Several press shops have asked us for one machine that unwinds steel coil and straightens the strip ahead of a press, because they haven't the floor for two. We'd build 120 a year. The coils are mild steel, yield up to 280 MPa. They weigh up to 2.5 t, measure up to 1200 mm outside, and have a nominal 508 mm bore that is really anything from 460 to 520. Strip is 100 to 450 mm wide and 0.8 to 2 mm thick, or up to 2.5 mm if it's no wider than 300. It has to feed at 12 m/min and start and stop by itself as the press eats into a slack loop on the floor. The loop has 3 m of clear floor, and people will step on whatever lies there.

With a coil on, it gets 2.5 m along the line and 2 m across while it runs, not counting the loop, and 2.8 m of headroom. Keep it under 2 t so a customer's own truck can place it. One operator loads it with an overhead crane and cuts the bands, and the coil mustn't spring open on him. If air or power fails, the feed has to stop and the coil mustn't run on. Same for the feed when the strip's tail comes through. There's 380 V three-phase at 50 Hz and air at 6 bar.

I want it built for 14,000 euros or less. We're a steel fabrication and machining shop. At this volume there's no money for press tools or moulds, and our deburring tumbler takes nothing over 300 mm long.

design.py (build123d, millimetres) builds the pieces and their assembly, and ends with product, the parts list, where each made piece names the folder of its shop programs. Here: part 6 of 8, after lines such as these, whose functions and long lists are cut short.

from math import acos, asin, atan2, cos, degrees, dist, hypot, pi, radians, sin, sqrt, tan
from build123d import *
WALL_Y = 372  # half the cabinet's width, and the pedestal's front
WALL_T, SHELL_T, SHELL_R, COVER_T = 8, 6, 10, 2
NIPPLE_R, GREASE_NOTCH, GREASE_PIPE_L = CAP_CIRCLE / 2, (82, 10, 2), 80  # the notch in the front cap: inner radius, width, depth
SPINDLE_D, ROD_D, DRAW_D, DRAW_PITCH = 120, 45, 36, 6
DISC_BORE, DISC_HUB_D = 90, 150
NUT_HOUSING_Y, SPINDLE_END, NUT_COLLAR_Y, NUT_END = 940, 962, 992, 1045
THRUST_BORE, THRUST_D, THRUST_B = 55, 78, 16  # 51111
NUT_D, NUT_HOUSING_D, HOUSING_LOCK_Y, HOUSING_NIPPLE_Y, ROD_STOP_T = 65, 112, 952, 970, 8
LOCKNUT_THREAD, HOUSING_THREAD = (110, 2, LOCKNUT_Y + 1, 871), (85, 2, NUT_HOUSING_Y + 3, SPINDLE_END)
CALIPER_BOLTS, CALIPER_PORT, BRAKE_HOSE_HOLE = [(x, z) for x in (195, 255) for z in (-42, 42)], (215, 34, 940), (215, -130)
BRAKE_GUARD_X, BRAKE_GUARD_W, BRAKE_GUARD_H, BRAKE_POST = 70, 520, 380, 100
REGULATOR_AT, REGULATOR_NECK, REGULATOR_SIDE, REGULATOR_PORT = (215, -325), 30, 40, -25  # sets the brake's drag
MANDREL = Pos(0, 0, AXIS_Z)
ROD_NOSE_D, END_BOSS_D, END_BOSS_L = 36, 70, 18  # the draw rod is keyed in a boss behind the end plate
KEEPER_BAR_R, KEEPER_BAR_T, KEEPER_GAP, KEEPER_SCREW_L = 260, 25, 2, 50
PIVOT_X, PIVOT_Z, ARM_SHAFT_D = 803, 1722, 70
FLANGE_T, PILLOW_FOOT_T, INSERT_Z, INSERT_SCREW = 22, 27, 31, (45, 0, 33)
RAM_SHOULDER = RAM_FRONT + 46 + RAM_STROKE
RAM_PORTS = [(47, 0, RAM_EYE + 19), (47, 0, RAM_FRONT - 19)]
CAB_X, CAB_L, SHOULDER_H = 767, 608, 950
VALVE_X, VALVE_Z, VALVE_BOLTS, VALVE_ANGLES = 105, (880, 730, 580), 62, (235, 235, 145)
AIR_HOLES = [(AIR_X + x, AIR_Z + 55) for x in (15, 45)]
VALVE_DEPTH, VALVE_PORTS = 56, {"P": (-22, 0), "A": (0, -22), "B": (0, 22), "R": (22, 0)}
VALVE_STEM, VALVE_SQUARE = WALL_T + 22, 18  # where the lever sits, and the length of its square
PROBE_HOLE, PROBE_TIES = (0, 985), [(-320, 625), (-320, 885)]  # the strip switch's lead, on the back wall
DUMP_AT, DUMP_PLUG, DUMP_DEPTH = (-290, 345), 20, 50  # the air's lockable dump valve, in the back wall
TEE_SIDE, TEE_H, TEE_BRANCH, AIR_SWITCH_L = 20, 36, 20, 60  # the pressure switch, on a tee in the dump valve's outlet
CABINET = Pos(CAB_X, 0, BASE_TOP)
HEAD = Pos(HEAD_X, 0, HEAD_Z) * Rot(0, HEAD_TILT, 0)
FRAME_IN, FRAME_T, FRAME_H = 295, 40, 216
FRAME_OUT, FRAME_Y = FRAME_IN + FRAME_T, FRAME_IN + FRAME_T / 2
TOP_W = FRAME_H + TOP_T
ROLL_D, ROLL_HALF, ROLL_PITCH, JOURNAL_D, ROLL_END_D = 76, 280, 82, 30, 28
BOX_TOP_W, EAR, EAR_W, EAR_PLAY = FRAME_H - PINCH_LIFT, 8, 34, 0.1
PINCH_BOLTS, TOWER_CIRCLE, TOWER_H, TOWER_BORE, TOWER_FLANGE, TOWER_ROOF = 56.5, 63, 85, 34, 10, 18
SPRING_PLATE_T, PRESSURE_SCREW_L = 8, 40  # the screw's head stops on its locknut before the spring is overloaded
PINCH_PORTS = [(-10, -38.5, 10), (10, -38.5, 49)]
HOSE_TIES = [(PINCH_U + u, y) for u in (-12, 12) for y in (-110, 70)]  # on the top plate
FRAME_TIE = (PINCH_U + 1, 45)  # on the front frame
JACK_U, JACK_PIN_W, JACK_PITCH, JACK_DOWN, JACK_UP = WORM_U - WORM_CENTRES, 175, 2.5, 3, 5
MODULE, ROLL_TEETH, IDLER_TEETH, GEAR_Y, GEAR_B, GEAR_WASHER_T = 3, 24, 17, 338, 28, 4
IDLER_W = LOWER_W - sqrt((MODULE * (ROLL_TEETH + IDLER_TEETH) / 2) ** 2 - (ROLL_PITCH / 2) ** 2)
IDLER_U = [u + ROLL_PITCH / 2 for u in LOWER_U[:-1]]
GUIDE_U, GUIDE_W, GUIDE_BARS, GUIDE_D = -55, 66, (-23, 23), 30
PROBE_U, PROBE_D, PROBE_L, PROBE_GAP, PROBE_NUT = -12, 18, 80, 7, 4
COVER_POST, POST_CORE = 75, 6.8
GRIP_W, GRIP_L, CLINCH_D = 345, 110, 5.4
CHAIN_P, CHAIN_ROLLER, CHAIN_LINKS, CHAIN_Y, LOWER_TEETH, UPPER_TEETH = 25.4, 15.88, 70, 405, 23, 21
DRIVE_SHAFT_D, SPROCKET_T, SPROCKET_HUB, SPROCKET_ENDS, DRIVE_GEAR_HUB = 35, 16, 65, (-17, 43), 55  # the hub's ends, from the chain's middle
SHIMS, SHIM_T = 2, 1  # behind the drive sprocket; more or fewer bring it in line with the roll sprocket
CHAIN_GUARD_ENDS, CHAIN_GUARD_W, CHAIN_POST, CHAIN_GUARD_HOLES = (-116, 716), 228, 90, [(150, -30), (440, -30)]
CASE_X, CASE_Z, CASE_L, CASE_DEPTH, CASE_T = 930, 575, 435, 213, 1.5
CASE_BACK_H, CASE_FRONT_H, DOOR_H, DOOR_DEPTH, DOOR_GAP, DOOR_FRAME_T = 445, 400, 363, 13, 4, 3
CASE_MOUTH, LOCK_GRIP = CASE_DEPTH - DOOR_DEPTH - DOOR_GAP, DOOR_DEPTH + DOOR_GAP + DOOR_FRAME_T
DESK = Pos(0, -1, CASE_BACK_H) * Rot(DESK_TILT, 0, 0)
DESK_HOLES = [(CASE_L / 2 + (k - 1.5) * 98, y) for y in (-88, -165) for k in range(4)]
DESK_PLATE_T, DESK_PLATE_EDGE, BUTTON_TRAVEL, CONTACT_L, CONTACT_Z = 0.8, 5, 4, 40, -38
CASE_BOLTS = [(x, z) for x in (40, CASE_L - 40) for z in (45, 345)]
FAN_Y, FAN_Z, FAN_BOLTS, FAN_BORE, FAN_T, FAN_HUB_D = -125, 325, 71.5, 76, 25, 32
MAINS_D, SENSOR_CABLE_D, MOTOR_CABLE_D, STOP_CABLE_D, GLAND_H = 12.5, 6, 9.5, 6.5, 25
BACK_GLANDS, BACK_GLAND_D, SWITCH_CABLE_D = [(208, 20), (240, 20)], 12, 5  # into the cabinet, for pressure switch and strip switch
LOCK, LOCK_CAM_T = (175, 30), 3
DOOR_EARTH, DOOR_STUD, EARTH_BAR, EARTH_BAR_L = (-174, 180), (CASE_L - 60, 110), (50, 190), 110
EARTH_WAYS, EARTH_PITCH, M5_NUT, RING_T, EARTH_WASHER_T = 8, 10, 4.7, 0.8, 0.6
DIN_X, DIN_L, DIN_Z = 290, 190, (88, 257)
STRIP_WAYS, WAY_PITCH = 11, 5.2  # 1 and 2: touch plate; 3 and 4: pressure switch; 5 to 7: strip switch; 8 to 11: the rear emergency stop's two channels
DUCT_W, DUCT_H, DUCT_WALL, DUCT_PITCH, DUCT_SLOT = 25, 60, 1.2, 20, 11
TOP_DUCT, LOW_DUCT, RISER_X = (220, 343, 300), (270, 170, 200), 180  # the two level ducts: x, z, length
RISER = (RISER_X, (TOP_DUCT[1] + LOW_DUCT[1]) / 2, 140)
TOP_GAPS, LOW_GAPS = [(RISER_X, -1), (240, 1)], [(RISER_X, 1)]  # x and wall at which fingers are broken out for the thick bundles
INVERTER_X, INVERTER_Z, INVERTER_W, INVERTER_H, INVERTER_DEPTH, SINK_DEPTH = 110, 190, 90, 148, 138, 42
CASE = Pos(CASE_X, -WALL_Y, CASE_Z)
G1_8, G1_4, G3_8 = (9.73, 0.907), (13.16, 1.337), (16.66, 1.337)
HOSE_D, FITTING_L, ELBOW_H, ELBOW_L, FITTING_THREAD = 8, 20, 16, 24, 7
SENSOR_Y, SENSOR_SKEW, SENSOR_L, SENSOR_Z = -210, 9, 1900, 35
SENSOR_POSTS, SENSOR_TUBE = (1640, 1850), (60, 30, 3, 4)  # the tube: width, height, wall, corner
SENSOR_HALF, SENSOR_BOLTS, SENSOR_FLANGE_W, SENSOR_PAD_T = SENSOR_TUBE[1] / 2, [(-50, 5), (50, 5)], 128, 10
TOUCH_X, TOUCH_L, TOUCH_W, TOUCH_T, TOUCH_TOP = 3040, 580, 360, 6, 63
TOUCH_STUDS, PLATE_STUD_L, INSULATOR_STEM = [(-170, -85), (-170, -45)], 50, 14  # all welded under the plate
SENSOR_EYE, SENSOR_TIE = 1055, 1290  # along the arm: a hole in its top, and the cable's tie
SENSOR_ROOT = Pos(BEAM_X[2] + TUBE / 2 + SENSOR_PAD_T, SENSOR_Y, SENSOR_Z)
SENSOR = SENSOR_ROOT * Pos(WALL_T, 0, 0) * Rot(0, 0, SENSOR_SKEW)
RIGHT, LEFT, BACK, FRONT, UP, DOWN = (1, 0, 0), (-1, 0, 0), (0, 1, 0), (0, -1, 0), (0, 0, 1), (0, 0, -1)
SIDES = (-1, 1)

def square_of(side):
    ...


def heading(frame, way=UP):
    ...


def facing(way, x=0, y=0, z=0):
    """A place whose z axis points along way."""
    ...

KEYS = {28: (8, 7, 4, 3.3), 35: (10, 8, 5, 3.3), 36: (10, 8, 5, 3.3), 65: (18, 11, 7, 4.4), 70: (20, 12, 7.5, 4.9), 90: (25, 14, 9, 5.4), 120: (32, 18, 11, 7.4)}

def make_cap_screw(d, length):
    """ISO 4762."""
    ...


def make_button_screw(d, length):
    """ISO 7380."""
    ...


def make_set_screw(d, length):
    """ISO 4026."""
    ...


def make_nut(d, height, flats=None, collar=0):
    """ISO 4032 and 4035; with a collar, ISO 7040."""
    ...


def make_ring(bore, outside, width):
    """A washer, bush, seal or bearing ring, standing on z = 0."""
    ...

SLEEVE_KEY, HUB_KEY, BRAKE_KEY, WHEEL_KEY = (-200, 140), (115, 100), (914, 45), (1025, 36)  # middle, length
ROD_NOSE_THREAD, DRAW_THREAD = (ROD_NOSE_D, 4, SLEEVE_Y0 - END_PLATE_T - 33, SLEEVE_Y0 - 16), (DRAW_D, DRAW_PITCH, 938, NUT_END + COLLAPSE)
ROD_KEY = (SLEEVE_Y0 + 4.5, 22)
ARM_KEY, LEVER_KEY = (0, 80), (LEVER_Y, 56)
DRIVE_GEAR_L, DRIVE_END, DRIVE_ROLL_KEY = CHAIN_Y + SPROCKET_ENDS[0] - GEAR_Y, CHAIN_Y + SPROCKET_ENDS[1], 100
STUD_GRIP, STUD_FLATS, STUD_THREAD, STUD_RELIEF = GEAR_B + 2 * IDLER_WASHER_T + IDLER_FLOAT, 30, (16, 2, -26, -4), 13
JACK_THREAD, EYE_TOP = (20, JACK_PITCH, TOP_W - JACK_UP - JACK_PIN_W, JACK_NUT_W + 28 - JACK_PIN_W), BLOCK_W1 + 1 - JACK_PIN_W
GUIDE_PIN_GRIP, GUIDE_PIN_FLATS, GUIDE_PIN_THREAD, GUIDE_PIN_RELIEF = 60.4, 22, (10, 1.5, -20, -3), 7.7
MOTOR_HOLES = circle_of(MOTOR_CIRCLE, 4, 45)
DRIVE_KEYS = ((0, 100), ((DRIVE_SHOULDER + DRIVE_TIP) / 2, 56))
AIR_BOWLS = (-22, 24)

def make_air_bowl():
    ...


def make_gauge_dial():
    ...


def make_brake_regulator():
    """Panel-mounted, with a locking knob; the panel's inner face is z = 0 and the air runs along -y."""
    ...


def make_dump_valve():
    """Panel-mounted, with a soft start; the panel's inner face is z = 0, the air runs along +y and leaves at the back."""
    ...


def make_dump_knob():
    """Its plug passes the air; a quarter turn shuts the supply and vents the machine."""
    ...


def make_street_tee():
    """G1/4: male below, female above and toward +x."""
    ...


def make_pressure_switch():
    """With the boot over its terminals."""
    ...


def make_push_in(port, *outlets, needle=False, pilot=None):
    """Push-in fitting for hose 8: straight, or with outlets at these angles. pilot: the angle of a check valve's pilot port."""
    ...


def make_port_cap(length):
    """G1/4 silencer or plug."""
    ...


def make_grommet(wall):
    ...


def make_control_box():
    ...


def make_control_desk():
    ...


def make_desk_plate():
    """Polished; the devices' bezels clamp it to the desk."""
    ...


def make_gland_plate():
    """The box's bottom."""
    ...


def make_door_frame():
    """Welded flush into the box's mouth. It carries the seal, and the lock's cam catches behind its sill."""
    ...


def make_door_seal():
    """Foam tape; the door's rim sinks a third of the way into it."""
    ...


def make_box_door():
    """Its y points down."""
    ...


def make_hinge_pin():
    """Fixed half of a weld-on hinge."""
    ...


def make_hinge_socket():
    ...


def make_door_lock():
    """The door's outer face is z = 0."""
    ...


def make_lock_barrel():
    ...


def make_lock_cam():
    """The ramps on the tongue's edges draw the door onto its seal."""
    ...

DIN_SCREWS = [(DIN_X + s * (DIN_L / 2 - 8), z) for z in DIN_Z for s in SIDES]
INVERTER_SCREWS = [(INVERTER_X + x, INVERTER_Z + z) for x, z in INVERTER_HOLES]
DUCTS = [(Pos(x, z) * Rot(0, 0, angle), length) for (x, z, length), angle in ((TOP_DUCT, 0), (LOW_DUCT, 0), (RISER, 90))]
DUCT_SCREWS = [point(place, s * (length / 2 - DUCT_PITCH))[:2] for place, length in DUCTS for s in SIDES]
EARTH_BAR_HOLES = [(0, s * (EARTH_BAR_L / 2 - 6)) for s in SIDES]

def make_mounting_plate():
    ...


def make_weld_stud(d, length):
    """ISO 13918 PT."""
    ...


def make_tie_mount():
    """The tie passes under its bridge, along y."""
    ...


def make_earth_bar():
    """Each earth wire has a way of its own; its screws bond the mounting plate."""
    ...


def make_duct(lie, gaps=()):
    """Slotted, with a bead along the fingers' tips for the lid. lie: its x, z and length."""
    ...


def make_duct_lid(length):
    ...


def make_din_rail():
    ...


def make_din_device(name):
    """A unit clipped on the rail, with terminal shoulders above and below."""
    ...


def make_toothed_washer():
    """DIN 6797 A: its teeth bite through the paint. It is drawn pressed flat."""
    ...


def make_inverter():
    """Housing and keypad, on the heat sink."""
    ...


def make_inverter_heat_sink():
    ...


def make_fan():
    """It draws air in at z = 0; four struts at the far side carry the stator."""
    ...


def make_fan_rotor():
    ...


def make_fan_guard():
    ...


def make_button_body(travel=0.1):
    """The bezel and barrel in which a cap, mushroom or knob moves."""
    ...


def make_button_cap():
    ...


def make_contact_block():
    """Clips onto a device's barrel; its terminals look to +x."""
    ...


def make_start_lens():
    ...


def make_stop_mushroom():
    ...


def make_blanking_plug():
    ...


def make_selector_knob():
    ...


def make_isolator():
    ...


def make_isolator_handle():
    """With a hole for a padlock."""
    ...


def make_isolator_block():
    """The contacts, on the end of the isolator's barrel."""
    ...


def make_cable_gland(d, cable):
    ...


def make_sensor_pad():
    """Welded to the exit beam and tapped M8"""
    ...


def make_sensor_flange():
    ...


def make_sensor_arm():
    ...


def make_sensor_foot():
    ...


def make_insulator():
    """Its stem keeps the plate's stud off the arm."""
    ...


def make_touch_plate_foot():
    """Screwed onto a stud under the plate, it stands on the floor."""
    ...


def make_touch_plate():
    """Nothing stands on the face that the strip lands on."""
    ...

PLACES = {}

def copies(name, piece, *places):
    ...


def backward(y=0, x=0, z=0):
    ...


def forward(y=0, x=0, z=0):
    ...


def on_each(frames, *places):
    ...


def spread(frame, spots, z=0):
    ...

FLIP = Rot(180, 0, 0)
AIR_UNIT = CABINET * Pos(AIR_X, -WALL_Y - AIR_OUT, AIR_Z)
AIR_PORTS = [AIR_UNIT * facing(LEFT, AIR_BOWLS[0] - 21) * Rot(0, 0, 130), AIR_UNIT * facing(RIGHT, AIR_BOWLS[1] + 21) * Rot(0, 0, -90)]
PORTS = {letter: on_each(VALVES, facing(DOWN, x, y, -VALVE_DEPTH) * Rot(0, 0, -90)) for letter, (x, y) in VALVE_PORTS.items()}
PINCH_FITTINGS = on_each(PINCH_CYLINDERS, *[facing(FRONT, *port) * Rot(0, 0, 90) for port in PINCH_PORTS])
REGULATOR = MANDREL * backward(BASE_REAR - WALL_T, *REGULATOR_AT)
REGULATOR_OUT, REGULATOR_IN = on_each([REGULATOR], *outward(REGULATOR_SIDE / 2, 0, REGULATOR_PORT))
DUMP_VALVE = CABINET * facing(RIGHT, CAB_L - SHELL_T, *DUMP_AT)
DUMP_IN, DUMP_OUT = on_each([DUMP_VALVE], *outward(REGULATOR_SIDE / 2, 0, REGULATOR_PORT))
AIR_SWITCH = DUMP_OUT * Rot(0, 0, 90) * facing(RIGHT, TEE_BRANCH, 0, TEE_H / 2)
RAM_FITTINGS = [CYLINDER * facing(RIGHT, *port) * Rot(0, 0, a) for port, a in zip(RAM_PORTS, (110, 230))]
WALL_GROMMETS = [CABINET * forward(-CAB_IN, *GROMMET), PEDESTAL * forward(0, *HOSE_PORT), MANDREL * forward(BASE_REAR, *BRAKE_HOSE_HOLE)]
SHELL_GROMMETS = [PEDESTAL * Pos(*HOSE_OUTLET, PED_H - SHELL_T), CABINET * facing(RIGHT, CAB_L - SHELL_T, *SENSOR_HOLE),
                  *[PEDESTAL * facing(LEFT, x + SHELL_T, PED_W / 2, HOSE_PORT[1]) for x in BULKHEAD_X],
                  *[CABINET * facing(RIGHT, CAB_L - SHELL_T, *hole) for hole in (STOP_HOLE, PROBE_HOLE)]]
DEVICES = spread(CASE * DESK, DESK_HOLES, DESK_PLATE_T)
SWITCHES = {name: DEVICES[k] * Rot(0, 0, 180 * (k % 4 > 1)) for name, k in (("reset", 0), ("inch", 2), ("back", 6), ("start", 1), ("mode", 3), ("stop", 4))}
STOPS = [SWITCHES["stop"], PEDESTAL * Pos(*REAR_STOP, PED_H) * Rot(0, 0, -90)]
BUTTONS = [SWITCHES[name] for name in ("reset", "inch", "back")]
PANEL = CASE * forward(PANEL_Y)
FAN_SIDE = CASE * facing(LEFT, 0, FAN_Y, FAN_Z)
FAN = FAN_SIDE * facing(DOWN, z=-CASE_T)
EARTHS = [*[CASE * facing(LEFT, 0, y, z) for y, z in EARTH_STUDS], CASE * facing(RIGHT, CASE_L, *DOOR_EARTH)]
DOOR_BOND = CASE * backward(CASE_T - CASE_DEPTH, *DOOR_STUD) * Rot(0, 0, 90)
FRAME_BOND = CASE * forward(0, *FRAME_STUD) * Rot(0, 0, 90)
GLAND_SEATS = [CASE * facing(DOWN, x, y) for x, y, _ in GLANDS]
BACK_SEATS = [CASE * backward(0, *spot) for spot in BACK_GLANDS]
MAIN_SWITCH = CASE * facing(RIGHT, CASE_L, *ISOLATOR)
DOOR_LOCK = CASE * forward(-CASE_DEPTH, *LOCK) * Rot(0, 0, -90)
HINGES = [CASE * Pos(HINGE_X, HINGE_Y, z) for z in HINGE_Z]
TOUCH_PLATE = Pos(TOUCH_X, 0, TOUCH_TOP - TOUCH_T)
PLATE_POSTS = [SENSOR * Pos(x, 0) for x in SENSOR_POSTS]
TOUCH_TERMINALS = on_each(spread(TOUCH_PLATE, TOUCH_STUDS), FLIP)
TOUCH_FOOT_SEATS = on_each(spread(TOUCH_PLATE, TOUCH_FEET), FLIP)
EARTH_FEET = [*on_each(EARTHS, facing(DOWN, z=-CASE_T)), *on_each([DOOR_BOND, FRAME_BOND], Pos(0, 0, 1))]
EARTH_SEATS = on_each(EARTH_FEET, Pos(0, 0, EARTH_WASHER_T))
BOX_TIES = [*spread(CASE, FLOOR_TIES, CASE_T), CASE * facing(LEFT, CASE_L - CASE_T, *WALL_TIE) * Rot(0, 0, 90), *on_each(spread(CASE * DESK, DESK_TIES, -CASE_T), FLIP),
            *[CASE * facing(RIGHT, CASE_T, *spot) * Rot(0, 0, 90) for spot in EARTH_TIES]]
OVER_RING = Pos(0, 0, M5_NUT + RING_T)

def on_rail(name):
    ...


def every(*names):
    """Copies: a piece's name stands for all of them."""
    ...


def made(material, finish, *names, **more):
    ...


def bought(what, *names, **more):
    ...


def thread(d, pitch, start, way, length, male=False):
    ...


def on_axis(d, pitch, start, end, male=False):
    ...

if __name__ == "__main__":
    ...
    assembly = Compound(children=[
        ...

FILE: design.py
        *copies("Air bowl", make_air_bowl(), *[AIR_UNIT * Pos(x, 0, -20) for x in AIR_BOWLS]),  # Air bowl
        *copies("Regulator lock ring", make_ring(28, 36, 10), AIR_UNIT * Pos(AIR_BOWLS[0], 0, 32)),  # Regulator lock ring
        *copies("Gauge dial", make_gauge_dial(), AIR_UNIT * forward(-50, AIR_BOWLS[0])),  # Gauge dial
        *copies("Air unit screw", make_cap_screw(5, 10), *spread(CABINET * forward(-WALL_Y), AIR_HOLES, 2)),  # Air unit screw
        *copies("Air elbow", make_push_in(G1_4, 0), *AIR_PORTS, REGULATOR_IN * Rot(0, 0, 90), DUMP_OUT * Pos(0, 0, TEE_H) * Rot(0, 0, 90), PORTS["P"][0]),  # Air elbow
        *copies("Non-return valve", make_push_in(G1_4), DUMP_IN),  # Non-return valve
        *copies("Street tee", make_street_tee(), DUMP_OUT * Rot(0, 0, 90)),  # Street tee
        *copies("Pressure switch", make_pressure_switch(), AIR_SWITCH),  # Pressure switch
        *copies("Air tee", make_push_in(G1_4, 0, 180), *PORTS["P"][1:]),  # Air tee
        *copies("Air fitting", make_push_in(G1_4), *PORTS["A"][:2], PORTS["B"][2], *PORTS["B"][:2], REGULATOR_OUT),  # Air fitting
        *copies("Port plug", make_port_cap(6), PORTS["A"][2]),  # Port plug
        *copies("Silencer", make_port_cap(24), *PORTS["R"], DUMP_VALVE * facing(DOWN, z=-DUMP_DEPTH)),  # Silencer
        *copies("Arm check valve", make_push_in(G3_8, 0, needle=True, pilot=-90), RAM_FITTINGS[0]),  # Arm check valve
        *copies("Arm throttle", make_push_in(G3_8, 0, 90, needle=True), RAM_FITTINGS[1]),  # Arm throttle
        *copies("Pinch tee", make_push_in(G1_8, 0, 180), *PINCH_FITTINGS[:2]),  # Pinch tee
        *copies("Pinch fitting", make_push_in(G1_8), *PINCH_FITTINGS[2:]),  # Pinch fitting
        *copies("Hose tie mount", make_tie_mount(), *on_each([*spread(HEAD, HOSE_TIES, TOP_W), HEAD * forward(-FRAME_OUT, *FRAME_TIE)], Rot(0, 0, 90))),  # Hose tie mount
        *copies("Brake regulator", make_brake_regulator(), REGULATOR),  # Brake regulator
        *copies("Dump valve", make_dump_valve(), DUMP_VALVE),  # Dump valve
        *copies("Dump valve knob", make_dump_knob(), DUMP_VALVE),  # Dump valve knob
        *copies("Regulator nut", make_nut(REGULATOR_NECK, 6, 36), REGULATOR * Pos(0, 0, WALL_T), DUMP_VALVE * Pos(0, 0, SHELL_T)),  # Regulator nut
        *copies("Brake fitting", make_push_in(G1_8), MANDREL * backward() * facing(BACK, *CALIPER_PORT)),  # Brake fitting
        *copies("Wall grommet", make_grommet(WALL_T), *WALL_GROMMETS),  # Wall grommet
        *copies("Shell grommet", make_grommet(SHELL_T), *SHELL_GROMMETS),  # Shell grommet

        *copies("Control box", make_control_box(), CASE),  # Control box
        *copies("Control desk", make_control_desk(), CASE),  # Control desk
        *copies("Gland plate", make_gland_plate(), CASE),  # Gland plate
        *copies("Desk plate", make_desk_plate(), CASE * DESK),  # Desk plate
        *copies("Door frame", make_door_frame(), CASE * forward(DOOR_FRAME_T - CASE_MOUTH)),  # Door frame
        *copies("Door seal", make_door_seal(), CASE * forward(-CASE_MOUTH, CASE_L / 2, DOOR_H / 2)),  # Door seal
        *copies("Box door", make_box_door(), CASE * backward(-CASE_DEPTH, CASE_L / 2, DOOR_H / 2)),  # Box door
        *copies("Hinge pin", make_hinge_pin(), *HINGES),  # Hinge pin
        *copies("Hinge socket", make_hinge_socket(), *HINGES),  # Hinge socket
        *copies("Door lock", make_door_lock(), DOOR_LOCK),  # Door lock
        *copies("Lock barrel", make_lock_barrel(), DOOR_LOCK),  # Lock barrel
        *copies("Lock nut", make_nut(12, 3, 15), DOOR_LOCK * facing(DOWN, z=-CASE_T)),  # Lock nut
        *copies("Lock cam", make_lock_cam(), DOOR_LOCK * Pos(0, 0, -LOCK_GRIP - LOCK_CAM_T)),  # Lock cam
        *copies("Lock cam screw", make_button_screw(4, 8), DOOR_LOCK * facing(DOWN, z=-LOCK_GRIP - LOCK_CAM_T)),  # Lock cam screw
        *copies("Mounting plate", make_mounting_plate(), PANEL * Pos(0, 0, -2)),  # Mounting plate
        *copies("Box stud", make_set_screw(8, 30), *spread(CASE * forward(WALL_T), CASE_BOLTS, 30)),  # Box stud
        *copies("Plate spacer", make_nut(8, 10, 17), *spread(PANEL, CASE_BOLTS, -12)),  # Plate spacer
        *copies("Plate nut", make_nut(8, 6.8), *spread(PANEL, CASE_BOLTS)),  # Plate nut
        *copies("DIN rail", make_din_rail(), *[PANEL * Pos(DIN_X, z) for z in DIN_Z]),  # DIN rail
        *copies("DIN rail screw", make_button_screw(4, 8), *spread(PANEL, DIN_SCREWS, 1)),  # DIN rail screw
        *copies("Inverter", make_inverter(), PANEL * Pos(INVERTER_X, INVERTER_Z)),  # Inverter
        *copies("Inverter heat sink", make_inverter_heat_sink(), PANEL * Pos(INVERTER_X, INVERTER_Z)),  # Inverter heat sink
        *copies("Inverter screw", make_cap_screw(4, 10), *spread(PANEL, INVERTER_SCREWS, 4)),  # Inverter screw
        *copies("Breaker", make_din_device("Breaker"), on_rail("Breaker")),  # Breaker
        *copies("Contactor", make_din_device("Contactor"), on_rail("Contactor")),  # Contactor
        *copies("Power supply", make_din_device("Power supply"), on_rail("Power supply")),  # Power supply
        *copies("Safety relay", make_din_device("Safety relay"), on_rail("Safety relay")),  # Safety relay
        *copies("Relay", make_din_device("Relay"), on_rail("Relay")),  # Relay
        *copies("Run relay", make_din_device("Run relay"), on_rail("Run relay")),  # Run relay
        *copies("Timer", make_din_device("Timer"), on_rail("Timer")),  # Timer
        *copies("Terminal strip", make_din_device("Terminal strip"), on_rail("Terminal strip")),  # Terminal strip
        *copies("Top duct", make_duct(TOP_DUCT, TOP_GAPS), PANEL * DUCTS[0][0]),  # Top duct
        *copies("Top duct lid", make_duct_lid(TOP_DUCT[2]), PANEL * DUCTS[0][0] * Pos(0, 0, DUCT_H)),  # Top duct lid
        *copies("Low duct", make_duct(LOW_DUCT, LOW_GAPS), PANEL * DUCTS[1][0]),  # Low duct
        *copies("Low duct lid", make_duct_lid(LOW_DUCT[2]), PANEL * DUCTS[1][0] * Pos(0, 0, DUCT_H)),  # Low duct lid
        *copies("Upright duct", make_duct(RISER), PANEL * DUCTS[2][0]),  # Upright duct
        *copies("Upright duct lid", make_duct_lid(RISER[2]), PANEL * DUCTS[2][0] * Pos(0, 0, DUCT_H)),  # Upright duct lid
        *copies("Duct screw", make_button_screw(4, 8), *spread(PANEL, DUCT_SCREWS, DUCT_WALL)),  # Duct screw
        *copies("Earth bar", make_earth_bar(), PANEL * Pos(*EARTH_BAR)),  # Earth bar
        *copies("Earth bar screw", make_cap_screw(4, 10), *spread(PANEL * Pos(*EARTH_BAR), EARTH_BAR_HOLES, 4)),  # Earth bar screw
        *copies("Fan", make_fan(), FAN),  # Fan
        *copies("Fan rotor", make_fan_rotor(), FAN),  # Fan rotor
        *copies("Fan guard", make_fan_guard(), FAN_SIDE),  # Fan guard
        *copies("Fan screw", make_button_screw(4, 35), *spread(FAN_SIDE, square_of(FAN_BOLTS), 1.5)),  # Fan screw
        *copies("Fan nut", make_nut(4, 3.2, collar=1.8), *on_each(spread(FAN_SIDE, square_of(FAN_BOLTS), -CASE_T - FAN_T), FLIP)),  # Fan nut
        *copies("Earth screw", make_button_screw(5, 16), *EARTHS),  # Earth screw
        *copies("Earth washer", make_toothed_washer(), *EARTH_FEET),  # Earth washer
        *copies("Earth nut", make_nut(5, M5_NUT), *EARTH_SEATS),  # Earth nut
        *copies("Earth locknut", make_nut(5, M5_NUT), *on_each(EARTH_SEATS, OVER_RING)),  # Earth locknut
        *copies("Door earth stud", make_weld_stud(5, 16), DOOR_BOND),  # Door earth stud
        *copies("Frame earth stud", make_weld_stud(5, 16), FRAME_BOND),  # Frame earth stud
        *copies("Tie mount", make_tie_mount(), *BOX_TIES),  # Tie mount
        *copies("Cabinet tie mount", make_tie_mount(), *[CABINET * facing(LEFT, CAB_L - SHELL_T, *spot) * Rot(0, 0, 90) for spot in PROBE_TIES]),  # Cabinet tie mount
        *copies("Push button", make_button_body(BUTTON_TRAVEL), *BUTTONS),  # Push button
        *copies("Push button cap", make_button_cap(), *BUTTONS),  # Push button cap
        *copies("Start button", make_button_body(BUTTON_TRAVEL), SWITCHES["start"]),  # Start button
        *copies("Start lens", make_start_lens(), SWITCHES["start"]),  # Start lens
        *copies("Selector", make_button_body(), SWITCHES["mode"]),  # Selector
        *copies("Selector knob", make_selector_knob(), SWITCHES["mode"]),  # Selector knob
        *copies("Emergency stop", make_button_body(BUTTON_TRAVEL), *STOPS),  # Emergency stop
        *copies("Stop mushroom", make_stop_mushroom(), *STOPS),  # Stop mushroom
        *copies("Button contacts", make_contact_block(), *BUTTONS),  # Button contacts
        *copies("Start contacts", make_contact_block(), SWITCHES["start"]),  # Start contacts
        *copies("Selector contacts", make_contact_block(), SWITCHES["mode"]),  # Selector contacts
        *copies("Emergency contacts", make_contact_block(), *STOPS),  # Emergency contacts
        *copies("Blanking plug", make_blanking_plug(), DEVICES[5], DEVICES[7]),  # Blanking plug
        *copies("Isolator", make_isolator(), MAIN_SWITCH),  # Isolator
        *copies("Isolator handle", make_isolator_handle(), MAIN_SWITCH),  # Isolator handle
        *copies("Device nut", make_nut(22, 6, 27), *on_each([*spread(CASE * DESK, DESK_HOLES), MAIN_SWITCH], facing(DOWN, z=-CASE_T)), STOPS[1] * facing(DOWN, z=-SHELL_T)),  # Device nut
        *copies("Isolator block", make_isolator_block(), MAIN_SWITCH),  # Isolator block
        *copies("Mains gland", make_cable_gland(20, MAINS_D), GLAND_SEATS[0]),  # Mains gland
        *copies("Sensor gland", make_cable_gland(16, SENSOR_CABLE_D), GLAND_SEATS[2]),  # Sensor gland
        *copies("Motor gland", make_cable_gland(16, MOTOR_CABLE_D), GLAND_SEATS[1]),  # Motor gland
        *copies("Stop gland", make_cable_gland(16, STOP_CABLE_D), GLAND_SEATS[3]),  # Stop gland
        *copies("Switch gland", make_cable_gland(BACK_GLAND_D, SWITCH_CABLE_D), *BACK_SEATS),  # Switch gland
        *copies("Mains gland nut", make_nut(20, 5, 26), GLAND_SEATS[0] * facing(DOWN, z=-CASE_T)),  # Mains gland nut
        *copies("Gland nut", make_nut(16, 5, 22), *on_each(GLAND_SEATS[1:], facing(DOWN, z=-CASE_T))),  # Gland nut
        *copies("Switch gland nut", make_nut(BACK_GLAND_D, 5, 17), *on_each(BACK_SEATS, facing(DOWN, z=-CASE_T))),  # Switch gland nut

        *copies("Sensor pad", make_sensor_pad(), SENSOR_ROOT * facing(RIGHT, -SENSOR_PAD_T)),  # Sensor pad
        *copies("Sensor flange", make_sensor_flange(), SENSOR_ROOT * facing(RIGHT)),  # Sensor flange
        *copies("Sensor flange screw", make_cap_screw(8, 20), *spread(SENSOR_ROOT * facing(RIGHT), SENSOR_BOLTS, WALL_T)),  # Sensor flange screw
        *copies("Sensor arm", make_sensor_arm(), SENSOR),  # Sensor arm
        *copies("Sensor foot", make_sensor_foot(), SENSOR * Pos(sum(SENSOR_POSTS) / 2, 0, -SENSOR_Z)),  # Sensor foot
        *copies("Sensor tie mount", make_tie_mount(), SENSOR * forward(-SENSOR_TUBE[0] / 2, SENSOR_TIE)),  # Sensor tie mount
        *copies("Insulator", make_insulator(), *PLATE_POSTS),  # Insulator
        *copies("Touch plate", make_touch_plate(), TOUCH_PLATE),  # Touch plate
        *copies("Touch plate stud", make_weld_stud(6, PLATE_STUD_L), *on_each(PLATE_POSTS, facing(DOWN, z=TOUCH_TOP - TOUCH_T - SENSOR_Z))),  # Touch plate stud
        *copies("Insulating washer", make_ring(6.4, 24, 2), *on_each(PLATE_POSTS, facing(DOWN, z=-SENSOR_HALF))),  # Insulating washer
        *copies("Touch plate nut", make_nut(6, 5.2, collar=1.8), *on_each(PLACES["Insulating washer"], Pos(0, 0, 2))),  # Touch plate nut
        *copies("Touch terminal stud", make_weld_stud(5, 16), *TOUCH_TERMINALS),  # Touch terminal stud
        *copies("Touch foot stud", make_weld_stud(5, 16), *TOUCH_FOOT_SEATS),  # Touch foot stud
        *copies("Touch plate foot", make_touch_plate_foot(), *TOUCH_FOOT_SEATS),  # Touch plate foot
        *copies("Touch terminal nut", make_nut(5, M5_NUT), *on_each(TOUCH_TERMINALS, Pos(0, 0, 1), Pos(0, 0, 1) * OVER_RING)),  # Touch terminal nut
    ])

    S235, S355, C45, CRMO, DC01, BRONZE = "mild steel S235", "structural steel S355", "steel C45", "alloy steel 42CrMo4", "steel DC01", "bronze CuSn12"  # 42CrMo4 is bought quenched and tempered
    GREY, WHITE, YELLOW, BLACK = "#c9c9ba paint", "#dcdad6 paint", "#f0a30c paint", "#16181b paint"
    STEEL, BLACKENED = "steel", "blackened steel"
    HEAD_UP, HEAD_IN, HEAD_OUT = heading(HEAD), heading(HEAD, LEFT), heading(HEAD, RIGHT)
    ENDS = ("entry", "exit")
    DUCT_NAMES = ("Top duct", "Low duct", "Upright duct")
    # Devices that move: fixed part, moving part, contacts, what is bought, and the colour of the moving part
    CONTROLS = (
        ("Push button", "Push button cap", "Button contacts", "push button 22 mm, 1 NO, 24 V", "black plastic"),
        ("Start button", "Start lens", "Start contacts", "illuminated push button 22 mm, green, 1 NO 1 NC, 24 V 0.5 W", "#12a860 plastic"),
        ("Emergency stop", "Stop mushroom", "Emergency contacts", "emergency stop button 22 mm, latching, 2 NC, 24 V", "#d8281e plastic"),
        ("Selector", "Selector knob", "Selector contacts", "selector switch 22 mm, hand / off / automatic, 24 V", "black plastic"),
        ("Isolator", "Isolator handle", "Isolator block", "lockable main switch 3-pole 20 A 400 V, 22 mm fixing", "#d8281e plastic"),
    )
    CONTACT_BLOCKS = every("Button contacts", "Start contacts", "Selector contacts", "Emergency contacts")
    BARREL = [thread(22, 1, (0, 0, 0), DOWN, 14, True)]

    pieces = {
        **made(S235, GREY, "Base beam", "Exit beam", "Base rail", "Short rail", "Middle beam", "Tube cap", "Foot plate", "Base pad", "Base gusset",
               "Pedestal front", "Pedestal rear", "Pedestal shell", "Bulkhead", "Post front", "Post side", "Post back", "Post shelf", "Cylinder lug",
               "Cabinet operator side", "Cabinet drive side", "Cabinet front", "Cabinet back", "Cabinet floor", "Cabinet deck", "Drive shelf",
               "Hose bar", "Bulkhead bar", "Lifting lug", "Hood lug", "Entry bracket", "Exit bracket", "Bracket foot", "Sensor pad", "Sensor flange", "Sensor arm", "Sensor foot"),
        **made(S355, GREY, "Spindle tube", "Arm lever", "Lever hub", "Front frame", "Top plate", "Jack housing", "Jack cap"),
        **made(S355, GREY, "Rear frame", threads=[thread(16, 2, (u, FRAME_T / 2, IDLER_W), FRONT, FRAME_T) for u in IDLER_U]),

        **made(S355, BLACKENED, "Head tie"),
        **made("cast iron", GREY, "Front cap", "Rear cap"),
        **made(C45, GREY, "Rod fork", "Fork pin", "Front roll block", "Rear roll block", "Pinch box", "Roller axle"),
        **made(DC01, GREY, "Pedestal cover", "Pedestal hatch", "Cabinet cover", "Brake guard", "Front cover", "Gear guard", "Hood", "Hood front", "Hood rear", "Chain guard"),
        **made(DC01, WHITE, "Control box", "Control desk", "Gland plate", "Door frame", "Box door"),
        **made("galvanised steel DX51D", "zinc steel", "Mounting plate"),
        **made(S355, YELLOW, "Sleeve", "Sleeve lug", "Mandrel hub", "Hub lug", "End plate", "Segment rib", "Keeper stop", "Arm plate", "Arm hub"),
        **made(S355, BLACKENED, "Segment", inside=YELLOW),
        **made(CRMO, YELLOW, "Link pin"),
        **made(C45, YELLOW, "Link", "Arm shaft", "Arm spacer", "Wheel axle"),
        **made(S355, BLACK, "Keeper frame", "Keeper bar", "Keeper hook"),
        **made(CRMO, STEEL, "Spindle", threads=[on_axis(*HOUSING_THREAD, True), on_axis(*LOCKNUT_THREAD, True)]),
        **made(C45, BLACKENED, "Nut housing", threads=[on_axis(*HOUSING_THREAD[:2], NUT_HOUSING_Y, SPINDLE_END)]),
        **made(C45, YELLOW, "Draw rod", threads=[on_axis(*DRAW_THREAD, True), on_axis(*ROD_NOSE_THREAD, True)]),
        **made(BRONZE, "bronze", "Expansion nut", threads=[thread(DRAW_D, DRAW_PITCH, (0, 0, NUT_END), DOWN, NUT_END - SPINDLE_END - THRUST_B)]),
        **made(C45, STEEL, "Jack screw", threads=[on_axis(*JACK_THREAD, True)]),
        **made(BRONZE, "bronze", "Worm wheel", threads=[thread(20, JACK_PITCH, (0, 0, 20), DOWN, 58)]),
        **made("case-hardening steel 16MnCr5", STEEL, "Idler stud", threads=[on_axis(*STUD_THREAD, True)]),
        **made(CRMO, BLACKENED, "Guide pin", threads=[on_axis(*GUIDE_PIN_THREAD, True)]),
        **made(C45, BLACKENED, "Guide block", threads=[thread(10, 1.5, (0, 0, 20), DOWN, 25), thread(8, 1.25, (GUIDE_BARS[0], 0, 20), DOWN, 10)]),
        **made("cast iron", "cast iron", "Brake disc"),
        **made("phosphor bronze", "bronze", "Thrust washer", "Idler washer"),
        **made(CRMO, "chrome", "Drive roll"),
        **made(C45, "chrome", "Pinch roll", "Lower work roll", "Upper work roll", "Guide roller", "Guide bar", "Edge roller"),
        **made(C45, STEEL, "Roll gear", "Drive gear", "Pinch gear", "Idler gear", "Roll sprocket", "Drive sprocket", "Drive shaft", "Worm", "Jack pin", "Block tie"),
        **made(C45, "zinc steel", "Cylinder pin"),
        **made(S235, "zinc steel", "Tensioner slide", "Strip switch plate"),
        **made(C45, BLACKENED, "Rod stop", "Gear collar", "Work roll collar", "Gear spacer", "Gear washer", "Spring plate", "Worm shaft"),
        **made(C45, BLACKENED, "Spring tower", threads=[thread(16, 2, (0, 0, TOWER_H), DOWN, TOWER_ROOF)]),
        **made("spring steel", BLACKENED, "Pinch spring"),
        **made("PC", "clear", "Window pane"),
        **made("acetal (POM)", "white plastic", "Insulator", "Tensioner shoe"),
        **made("acetal (POM)", "white plastic", "Touch plate foot", threads=[on_axis(5, 0.8, 1.2, 18)]),
        **made("stainless steel 304", "stainless steel", "Touch plate", "Desk plate", "Depth scale", "Depth vernier"),

        **bought("galvanised steel coil 1200 x 508 x 240", "Coil", prop=True, material="steel", finish="#858b9e paint"),
        **bought("galvanised steel strip 240 x 0.8", "Strip", prop=True, flexible=True, material="steel", finish="zinc steel"),
        **bought("taper roller bearing 32024, 120 x 180 x 38", "Front bearing cone", "Front bearing cup", material="steel", finish=STEEL),
        **bought("taper roller bearing 32022, 110 x 170 x 38", "Rear bearing cone", "Rear bearing cup", material="steel", finish=STEEL),
        **bought("thrust ball bearing 51111, 55 x 78 x 16", "Draw thrust race", "Draw thrust ring", material="steel", finish=STEEL),
        **bought("thrust ball bearing 51104, 20 x 35 x 10", "Jack thrust race", "Jack thrust ring", material="steel", finish=STEEL),
        **bought("sealed needle roller bearing NA6906 C3, 30 x 47 x 30", "Roll bearing inner", "Roll bearing outer", material="steel", finish=STEEL),
        **bought("sealed drawn cup needle roller bearing HK2524-2RS, 25 x 32 x 24", "Idler bearing", material="steel", finish=STEEL, grams=47),
        **bought("sealed spherical roller bearing BS2-2207, 35 x 72 x 28", "Lower bearing inner", "Lower bearing outer", material="steel", finish=STEEL),
        **bought("sealed spherical roller bearing BS2-2205, 25 x 52 x 23", "Upper bearing inner", "Upper bearing outer", material="steel", finish=STEEL),
        **bought("needle thrust bearing AXK2035 with two AS washers, 20 x 35 x 4", "Worm thrust bearing", material="steel", finish=STEEL),
        **bought("BEARING 6205", "Wheel bearing inner", "Wheel bearing outer"),
        **bought("BEARING 6306", "Roller bearing inner", "Roller bearing outer"),
        **bought("flange bearing unit UCF214", "Flange bearing", material="cast iron", finish=GREY, grams=4200),
        **bought("flange bearing unit UCF214", "Flange bearing insert", material="steel", finish=GREY, grams=2000, threads=[thread(10, 1.5, INSERT_SCREW, LEFT, 10)]),
        **bought("pillow block bearing UCP214", "Pillow bearing", material="cast iron", finish=GREY, grams=4700),
        **bought("pillow block bearing UCP214", "Pillow bearing insert", material="steel", finish=STEEL, grams=2000, threads=[thread(10, 1.5, INSERT_SCREW, LEFT, 10)]),
        **bought("grease nipple DIN 71412 A M8", "Grease nipple", material="steel", finish="zinc steel", threads=[thread(8, 1.25, (0, 0, 0), DOWN, 5.5, True)]),
        **bought("flush grease nipple DIN 3405 A M6", "Housing nipple", material="steel", finish="zinc steel", threads=[thread(6, 1, (0, 0, 0), DOWN, 5.5, True)]),
        **bought(f"grease nipple extension M8 x {GREASE_PIPE_L}", "Grease pipe", material="steel", finish="zinc steel",
                 threads=[thread(8, 1.25, (0, 0, 0), DOWN, 8, True), thread(8, 1.25, (0, 0, GREASE_PIPE_L), DOWN, 9)]),
        **bought("flanged sintered bronze bush 20 x 24 x 16, flange 28 x 2", "Worm shaft bush", material="bronze", finish="bronze"),
        **bought("radial shaft seal 140 x 170 x 12", "Front shaft seal", material="rubber NBR", finish="black rubber"),
        **bought("radial shaft seal 100 x 130 x 12", "Rear shaft seal", material="rubber NBR", finish="black rubber"),
        **bought("tab washer MB22", "Tab washer", material="steel", finish=STEEL),
        **bought(f"shim ring DIN 988 35 x 45 x {SHIM_T}", "Sprocket shim", material="steel", finish=STEEL),
        **bought("locknut KM22, M110x2", "Spindle locknut", material="steel", finish=STEEL, threads=[thread(110, 2, (0, 0, 0), UP, 19)]),
        **{name: {"bought": f"parallel key DIN 6885 A {KEYS[d][0]} x {KEYS[d][1]} x {length}", "material": "steel", "finish": STEEL} for name, d, length in (
            ("Brake key", DISC_BORE, BRAKE_KEY[1]), ("Expansion wheel key", NUT_D, WHEEL_KEY[1]), ("Sleeve key", SPINDLE_D, SLEEVE_KEY[1]),
            ("Hub key", SPINDLE_D, HUB_KEY[1]), ("Arm key", ARM_SHAFT_D, ARM_KEY[1]), ("Lever key", ARM_SHAFT_D, LEVER_KEY[1]),
            ("Short key", ROLL_END_D, GEAR_B - 6), ("Long key", ROLL_END_D, 2 * GEAR_B - 6), ("Drive roll key", DRIVE_SHAFT_D, DRIVE_ROLL_KEY), ("Draw rod key", ROD_NOSE_D, ROD_KEY[1]),
            ("Drive shaft key", DRIVE_SHAFT_D, DRIVE_KEYS[0][1]), ("Sprocket key", DRIVE_SHAFT_D, DRIVE_KEYS[1][1]))},
        **bought("solid dished handwheel 400, keyed bore 65", "Expansion wheel", material="cast iron", finish=BLACK, grams=12500,
                 threads=[thread(8, 1.25, (50, 0, WHEEL_KEY[0]), LEFT, 13)]),
        **bought("spoked handwheel 125 with handle, bore 20", "Handwheel", material="cast iron", finish="chrome", grams=700),
        **bought("polyurethane wheel 250 x 75 on a cast iron centre", "Wheel centre", material="cast iron", finish="#b39a1c paint", grams=6000),
        **bought("polyurethane wheel 250 x 75 on a cast iron centre", "Wheel tread", material="rubber PU", finish="#d8283c plastic", grams=800),
        **bought("air cylinder ISO 15552 80 x 250 with rear clevis, 10 bar", "Arm cylinder", material="aluminium", finish="aluminium", grams=3900,
                 threads=[thread(*G3_8, port, LEFT, 12.5) for port in RAM_PORTS]),
        **bought("air cylinder ISO 15552 80 x 250 with rear clevis, 10 bar", "Arm piston", material="steel", finish="chrome", grams=1800,
                 threads=[thread(20, 1.5, (0, 0, RAM_SHOULDER), UP, 40, True)]),
        **bought("compact air cylinder ISO 21287 63 x 10, through rod, 10 bar", "Pinch cylinder", material="aluminium", finish="aluminium", grams=650,
                 threads=[thread(*G1_8, port, BACK, 8.5) for port in PINCH_PORTS]),
        **bought("compact air cylinder ISO 21287 63 x 10, through rod, 10 bar", "Pinch piston", material="steel", finish="chrome", grams=270,
                 threads=[thread(12, 1.25, (0, 0, BOX_TOP_W - TOP_W), DOWN, 16, True)]),
        **bought("spring-applied disc brake caliper 250 N m, air cylinder release at 4.7 bar, 10 bar", "Brake caliper", material="cast iron", finish="dark grey paint", grams=4000,
                 threads=[thread(*G1_8, CALIPER_PORT, FRONT, 8.5)]),
        **bought("spring-applied disc brake caliper 250 N m, air cylinder release at 4.7 bar, 10 bar", "Brake pad", material="steel", finish=BLACKENED, grams=200),
        **bought("worm gearbox 090, 25:1, IEC 100 B14 input, oil-filled", "Worm box", material="aluminium", finish="#3a66a8 paint", grams=7500),
        **bought("worm gearbox 090, 25:1, IEC 100 B14 input, oil-filled", "Worm box input", material="steel", finish=STEEL, grams=1500),
        **bought("worm gearbox 090, 25:1, IEC 100 B14 input, oil-filled", "Worm box output", material="bronze", finish=STEEL, grams=4000),
        **bought("three-phase motor IEC 100L B14, 380 V 2.2 kW 1430 rpm", "Motor", material="aluminium", finish="#3a66a8 paint", grams=17000,
                 threads=[thread(8, 1.25, (x, y, 0), DOWN, 16) for x, y in MOTOR_HOLES]),
        **bought("three-phase motor IEC 100L B14, 380 V 2.2 kW 1430 rpm", "Motor shaft", material="steel", finish=STEEL, grams=7000),
        **bought(f"roller chain 16B-1, {CHAIN_LINKS} links", "Chain", material="steel", finish=BLACKENED, grams=4800),
        **bought("rotary hand valve 4/3, exhaust centre, G1/4, 10 bar", "Hand valve", material="aluminium", finish="aluminium", grams=500,
                 threads=[thread(5, 0.8, (x, y, 0), DOWN, 12) for x, y in square_of(VALVE_BOLTS)]
                 + [thread(*G1_4, (x, y, -VALVE_DEPTH), UP, 12.5) for x, y in VALVE_PORTS.values()]),
        **bought("rotary hand valve 4/3, exhaust centre, G1/4, 10 bar", "Valve rotor", material="steel", finish=STEEL, grams=90, threads=[thread(4, 0.7, (0, 0, VALVE_STEM + VALVE_SQUARE), DOWN, 12)]),
        **bought("valve handle, square 8", "Valve lever", material="PA6", finish="black plastic", grams=55),
        **bought("filter-regulator-lubricator G1/4 with gauge, 10 bar", "Air unit", material="aluminium", finish=BLACK, grams=450,
                 threads=[thread(*G1_4, (x, 0, 0), way, 12.5) for x, way in ((AIR_BOWLS[0] - 21, RIGHT), (AIR_BOWLS[1] + 21, LEFT))]
                 + [thread(30, 1.5, (x, 0, -20), UP, 9) for x in AIR_BOWLS]),
        **bought("filter-regulator-lubricator G1/4 with gauge, 10 bar", "Air bowl", material="PC", finish="clear", grams=20, threads=[thread(30, 1.5, (0, 0, 0), UP, 8, True)]),
        **bought("filter-regulator-lubricator G1/4 with gauge, 10 bar", "Regulator lock ring", material="PA6", finish="#e0343c plastic", grams=5),
        **bought("filter-regulator-lubricator G1/4 with gauge, 10 bar", "Gauge dial", material="aluminium", finish="white paint", grams=5),
        **{name: {"bought": what, "material": "brass", "finish": finish, "threads": [thread(*port, (0, 0, 0), DOWN, FITTING_THREAD, True)]} for name, what, port, finish in (
            ("Air fitting", "push-in fitting G1/4 x 8", G1_4, "nickel"), ("Air elbow", "push-in swivel elbow G1/4 x 8", G1_4, "black plastic"),
            ("Non-return valve", "push-in fitting G1/4 x 8 with non-return valve", G1_4, "nickel"), ("Air tee", "push-in swivel tee G1/4 x 8", G1_4, "black plastic"),
            ("Port plug", "plug G1/4", G1_4, "brass"), ("Silencer", "sintered silencer G1/4", G1_4, "bronze"),
            ("Arm check valve", "pilot-operated check valve with two-way flow control and bleed button G3/8 x 8", G3_8, "nickel"),
            ("Arm throttle", "one-way flow control G3/8 x 8, double banjo", G3_8, "nickel"), ("Pinch tee", "push-in swivel tee G1/8 x 8", G1_8, "black plastic"),
            ("Pinch fitting", "push-in fitting G1/8 x 8", G1_8, "nickel"), ("Brake fitting", "push-in fitting G1/8 x 8", G1_8, "nickel"))},
        **bought("air regulator G1/4, 0.5 to 7 bar, with reverse flow, panel fixing M30", "Brake regulator", material="aluminium", finish="black plastic", grams=190,
                 threads=[thread(REGULATOR_NECK, 1.5, (0, 0, 0), UP, 18, True),
                          *[thread(*G1_4, (0, s * REGULATOR_SIDE / 2, REGULATOR_PORT), (0, -s, 0), 12.5) for s in SIDES]]),
        **bought("lockable dump valve 3/2 with soft start, G1/4, 10 bar", "Dump valve", material="aluminium", finish="aluminium", grams=210,
                 threads=[thread(REGULATOR_NECK, 1.5, (0, 0, 0), UP, 18, True), thread(*G1_4, (0, 0, -DUMP_DEPTH), UP, 8.5),
                          *[thread(*G1_4, (0, s * REGULATOR_SIDE / 2, REGULATOR_PORT), (0, -s, 0), 8.5) for s in SIDES]]),
        **bought("lockable dump valve 3/2 with soft start, G1/4, 10 bar", "Dump valve knob", material="acetal (POM)", finish="#d8281e plastic"),
        **bought("street tee G1/4", "Street tee", material="brass", finish="nickel",
                 threads=[thread(*G1_4, (0, 0, 0), DOWN, FITTING_THREAD, True), thread(*G1_4, (0, 0, TEE_H), DOWN, 8.5), thread(*G1_4, (TEE_BRANCH, 0, TEE_H / 2), LEFT, 8.5)]),
        **bought("pressure switch G1/4, 1 NO, 24 V 2 A, 10 bar, set to close at 5", "Pressure switch", material="steel", finish="zinc steel", grams=90,
                 threads=[thread(*G1_4, (0, 0, 0), DOWN, FITTING_THREAD, True)]),
        **bought("panel nut M30x1.5", "Regulator nut", material="steel", finish="zinc steel", threads=[thread(REGULATOR_NECK, 1.5, (0, 0, 0), UP, 6)]),
        **bought("rubber grommet 40 x 34 for 8 mm plate", "Wall grommet", material="rubber", finish="black rubber"),
        **bought("rubber grommet 40 x 34 for 6 mm plate", "Shell grommet", material="rubber", finish="black rubber"),
        **bought("bow handle 110, tapped M6", "Hood handle", material="steel", finish="chrome", threads=[thread(6, 1, (s * GRIP_L / 2, 0, 0), UP, 13) for s in SIDES]),
        **bought("toggle latch 75", "Toggle latch", "Latch lever", "Latch bail", material="steel", finish="nickel"),
        **bought("catch plate for a toggle latch", "Latch catch", material="steel", finish="nickel"),
        **bought("weld-on lift-off hinge 60, pin half", "Hinge pin", material=S235, finish=WHITE),
        **bought("weld-on lift-off hinge 60, socket half", "Hinge socket", material=S235, finish=WHITE),
        **bought("quarter-turn lock M12", "Door lock", material="zinc", finish="chrome", threads=[thread(12, 1, (0, 0, 0), DOWN, 18, True)]),
        **bought("quarter-turn lock M12", "Lock barrel", material="zinc", finish="chrome", threads=[thread(4, 0.7, (0, 0, 0.1 - LOCK_GRIP - LOCK_CAM_T), UP, 10)]),
        **bought("panel nut M12x1", "Lock nut", material="steel", finish="zinc steel", threads=[thread(12, 1, (0, 0, 0), UP, 3)]),
        **bought("tongue 22 for a quarter-turn lock", "Lock cam", material="steel", finish="zinc steel"),
        **bought("hexagon spacer M8 x 10, threaded through", "Plate spacer", material="steel", finish="zinc steel", threads=[thread(8, 1.25, (0, 0, 0), UP, 10)]),
        **bought("weld stud ISO 13918 PT M5 x 16", "Door earth stud", "Frame earth stud", material=S235, finish="copper", threads=[thread(5, 0.8, (0, 0, 1), UP, 15, True)]),
        **bought("self-adhesive cable tie mount 20 x 20", "Tie mount", "Hose tie mount", "Cabinet tie mount", "Sensor tie mount", material="PA6", finish="white plastic"),
        **bought("DIN rail 35 x 7.5", "DIN rail", material="steel", finish="zinc steel"),
        **{name + part: {"bought": f"{what} {DUCT_W} x {DUCT_H}, {length} long", "material": "PVC", "finish": "grey plastic"}
           for name, (_, length) in zip(DUCT_NAMES, DUCTS) for part, what in (("", "slotted wiring duct"), (" lid", "lid for wiring duct"))},
        **bought(f"earth bar, {EARTH_WAYS} ways of 4 mm2", "Earth bar", material="brass", finish="brass"),
        **bought("self-adhesive EPDM foam tape 9 x 6", "Door seal", material="foam", finish="black rubber"),
        **bought("frequency inverter 380 V 2.2 kW", "Inverter", material="ABS", finish="dark grey plastic", grams=900),
        **bought("frequency inverter 380 V 2.2 kW", "Inverter heat sink", material="aluminium", finish="aluminium", grams=600),
        **bought("circuit breaker 3-pole C10 400 V", "Breaker", material="PA6", finish="white plastic", grams=330),
        **bought("contactor 3-pole 9 A 400 V with an NC mirror contact, coil 24 V", "Contactor", material="PA6", finish="grey plastic", grams=480),
        **bought("power supply 380 V to 24 V 60 W", "Power supply", material="aluminium", finish="aluminium", grams=450),
        **bought("contact sensing relay 24 V, closed circuit, current-limited", "Relay", material="PA6", finish="grey plastic", grams=90),
        **bought("safety relay 24 V, two channels, monitored reset, two outputs", "Safety relay", material="PA6", finish="yellow plastic", grams=150),
        **bought("relay 24 V with forcibly guided contacts, 1 NO 1 NC, on its socket", "Run relay", material="PA6", finish="#3a66a8 plastic", grams=70),
        **bought("time relay 24 V", "Timer", material="PA6", finish="white plastic", grams=70),
        **bought(f"inductive proximity switch M18 x {PROBE_L}, range 12, PNP, 24 V 0.2 A, with its lead", "Strip switch", material="brass", finish="nickel", grams=70,
                 threads=[on_axis(PROBE_D, 1, -PROBE_L, -2, True)]),
        **bought("thin nut M18x1", "Strip switch nut", material="brass", finish="nickel", threads=[on_axis(PROBE_D, 1, 0, PROBE_NUT)]),
        **bought(f"terminal blocks 2.5 mm2, {STRIP_WAYS} ways", "Terminal strip", material="PA6", finish="grey plastic", grams=100),
        **bought("fan 80 x 25 with brushless motor, 24 V 2 W", "Fan", material="PBT", finish="black plastic", grams=60),
        **bought("fan 80 x 25 with brushless motor, 24 V 2 W", "Fan rotor", material="PBT", finish="black plastic", grams=20),
        **bought("wire fan guard 80", "Fan guard", material="steel", finish="chrome"),
        **{fixed: {"bought": what, "material": "PA6", "finish": "yellow plastic" if fixed in ("Emergency stop", "Isolator") else "chrome", "grams": 40, "threads": BARREL}
           for fixed, *_, what, _ in CONTROLS},
        **{moving: {"bought": what, "material": "PA6", "finish": finish} for _, moving, _, what, finish in CONTROLS},
        **{contacts: {"bought": what, "material": "PA6", "finish": "grey plastic"} for _, _, contacts, what, _ in CONTROLS},
        **bought("blanking plug 22 mm", "Blanking plug", material="PA6", finish="#d8c9a0 plastic", grams=8, threads=BARREL),
        **bought("panel nut M22x1", "Device nut", material="PA6", finish="black plastic", threads=[thread(22, 1, (0, 0, 0), UP, 6)]),
        **{name: {"bought": f"cable gland M{d}x1.5 for cable {cable}", "material": "PA6", "finish": "black plastic", "threads": [thread(d, 1.5, (0, 0, 0), DOWN, 8, True)]}
           for name, d, cable in (("Mains gland", 20, MAINS_D), ("Sensor gland", 16, SENSOR_CABLE_D), ("Motor gland", 16, MOTOR_CABLE_D), ("Stop gland", 16, STOP_CABLE_D),
                                  ("Switch gland", BACK_GLAND_D, SWITCH_CABLE_D))},
        **bought("gland locknut M20x1.5", "Mains gland nut", material="PA6", finish="black plastic", threads=[thread(20, 1.5, (0, 0, 0), UP, 5)]),
        **bought("gland locknut M16x1.5", "Gland nut", material="PA6", finish="black plastic", threads=[thread(16, 1.5, (0, 0, 0), UP, 5)]),
        **bought("gland locknut M12x1.5", "Switch gland nut", material="PA6", finish="black plastic", threads=[thread(BACK_GLAND_D, 1.5, (0, 0, 0), UP, 5)]),
        **{name: {"bought": f"hexagon spacer M8 x {length}, male-female", "material": "steel", "finish": "zinc steel",
                  "threads": [thread(8, 1.25, (0, 0, 0), DOWN, 12, True), thread(8, 1.25, (0, 0, length), DOWN, 16)]}
           for name, length in (("Brake guard standoff", BRAKE_POST), ("Cover standoff", COVER_POST), ("Chain guard standoff", CHAIN_POST))},
        **{name: {"bought": f"stainless weld stud ISO 13918 PT M{d} x {length}", "material": "stainless steel 304", "finish": "stainless steel",
                  "threads": [on_axis(d, pitch, 1, length, True)]}
           for name, d, pitch, length in (("Touch plate stud", 6, 1, PLATE_STUD_L), ("Touch terminal stud", 5, 0.8, 16), ("Touch foot stud", 5, 0.8, 16))},
        **bought("nylon washer 6.4 x 24 x 2", "Insulating washer", material="PA6", finish="white plastic"),
        **bought("ISO7380 M4x8", "DIN rail screw", "Duct screw", "Lock cam screw", "Scale screw"),
        **bought("ISO7380 M4x35", "Fan screw"),
        **bought("ISO7380 M5x16", "Valve screw", "Earth screw"),
        **bought("flanged button screw ISO 7380-2 M6 x 10", "Pedestal cover screw", "Cabinet cover screw", material="steel", finish=BLACKENED,
                 threads=[thread(6, 1, (0, 0, 0), DOWN, 10, True)]),
        **bought("ISO7380 M8x12", "Brake guard screw", "Head cover screw", "Chain guard screw", finish=BLACKENED),
        **bought("ISO7380 M8x20", "Pane screw", finish=BLACKENED),
        **bought("ISO4762 M4x10", "Latch screw", "Inverter screw", "Earth bar screw", finish=BLACKENED),
        **bought("ISO4762 M4x12", "Valve lever screw", finish=BLACKENED),
        **bought("ISO4762 M5x10", "Air unit screw", finish=BLACKENED),
        **bought("ISO4762 M6x12", "Hood handle screw"),
        **bought("ISO4762 M6x16", "Strip switch screw"),
        **bought("ISO4762 M6x20", "Tower screw"),
        **bought("ISO4762 M6x70", "Pinch cylinder screw"),
        **bought("ISO4762 M8x16", "Guide clamp screw"),
        **bought("ISO4762 M8x20", "Bracket screw", finish=GREY),
        **bought("ISO4762 M8x30", "Guide bar screw", finish=GREY),
        **bought("ISO4762 M8x30", "Bearing cap screw"),
        **bought("ISO4762 M8x100", "Jack cap screw"),
        **bought("ISO4762 M8x20", "Caliper screw", "Sensor flange screw"),
        **bought("ISO4762 M10x25", "Arm hub screw", finish=YELLOW),
        **bought("ISO4762 M10x30", "End plate screw", finish=YELLOW),
        **bought("ISO4762 M10x35", "Top plate screw"),
        **bought(f"ISO4762 M10x{KEEPER_SCREW_L}", "Keeper screw", finish=BLACKENED),
        **bought("ISO4762 M10x45", "Block tie screw"),
        **bought("ISO4762 M12x30", "Rod stop screw"),
        **bought("ISO4762 M12x45", "Head tie screw"),
        **bought("ISO4762 M16x40", "Flange bearing screw", finish=GREY),
        **bought("ISO4762 M16x50", "Deck screw"),
        **bought("ISO4017 M8x20", "Tensioner bolt"),
        **bought("ISO4017 M8x25", "Motor bolt"),
        **bought("ISO4017 M10x25", "Gear screw"),
        **bought("ISO4017 M10x35", "Arm clamp bolt", finish=YELLOW),
        **bought("ISO4017 M12x30", "Axle bolt", finish=GREY),
        **bought("ISO4017 M12x30", "Arm bolt", finish=YELLOW),
        **bought("ISO4017 M12x45", "Worm box bolt"),
        **bought("ISO4017 M12x55", "Shoe bolt"),
        **bought("ISO4017 M16x30", "Head tie bolt"),
        **bought(f"ISO4017 M16x{PRESSURE_SCREW_L}", "Pressure screw"),
        **bought("ISO4017 M20x50", "Pillow bearing bolt"),
        **bought("ISO4026 M6x6", "Jack set screw"),
        **bought("ISO4026 M8x12", "Expansion wheel screw", "Housing set screw"),
        **bought("ISO4026 M8x30", "Box stud"),
        **bought("ISO4026 M10x10", "Insert set screw"),
        **bought("ISO4026 M10x12", "Arm set screw"),
        **bought("ISO4026 M12x30", "Hub set screw"),
        **bought("CLINCH M4", "Latch nut"),
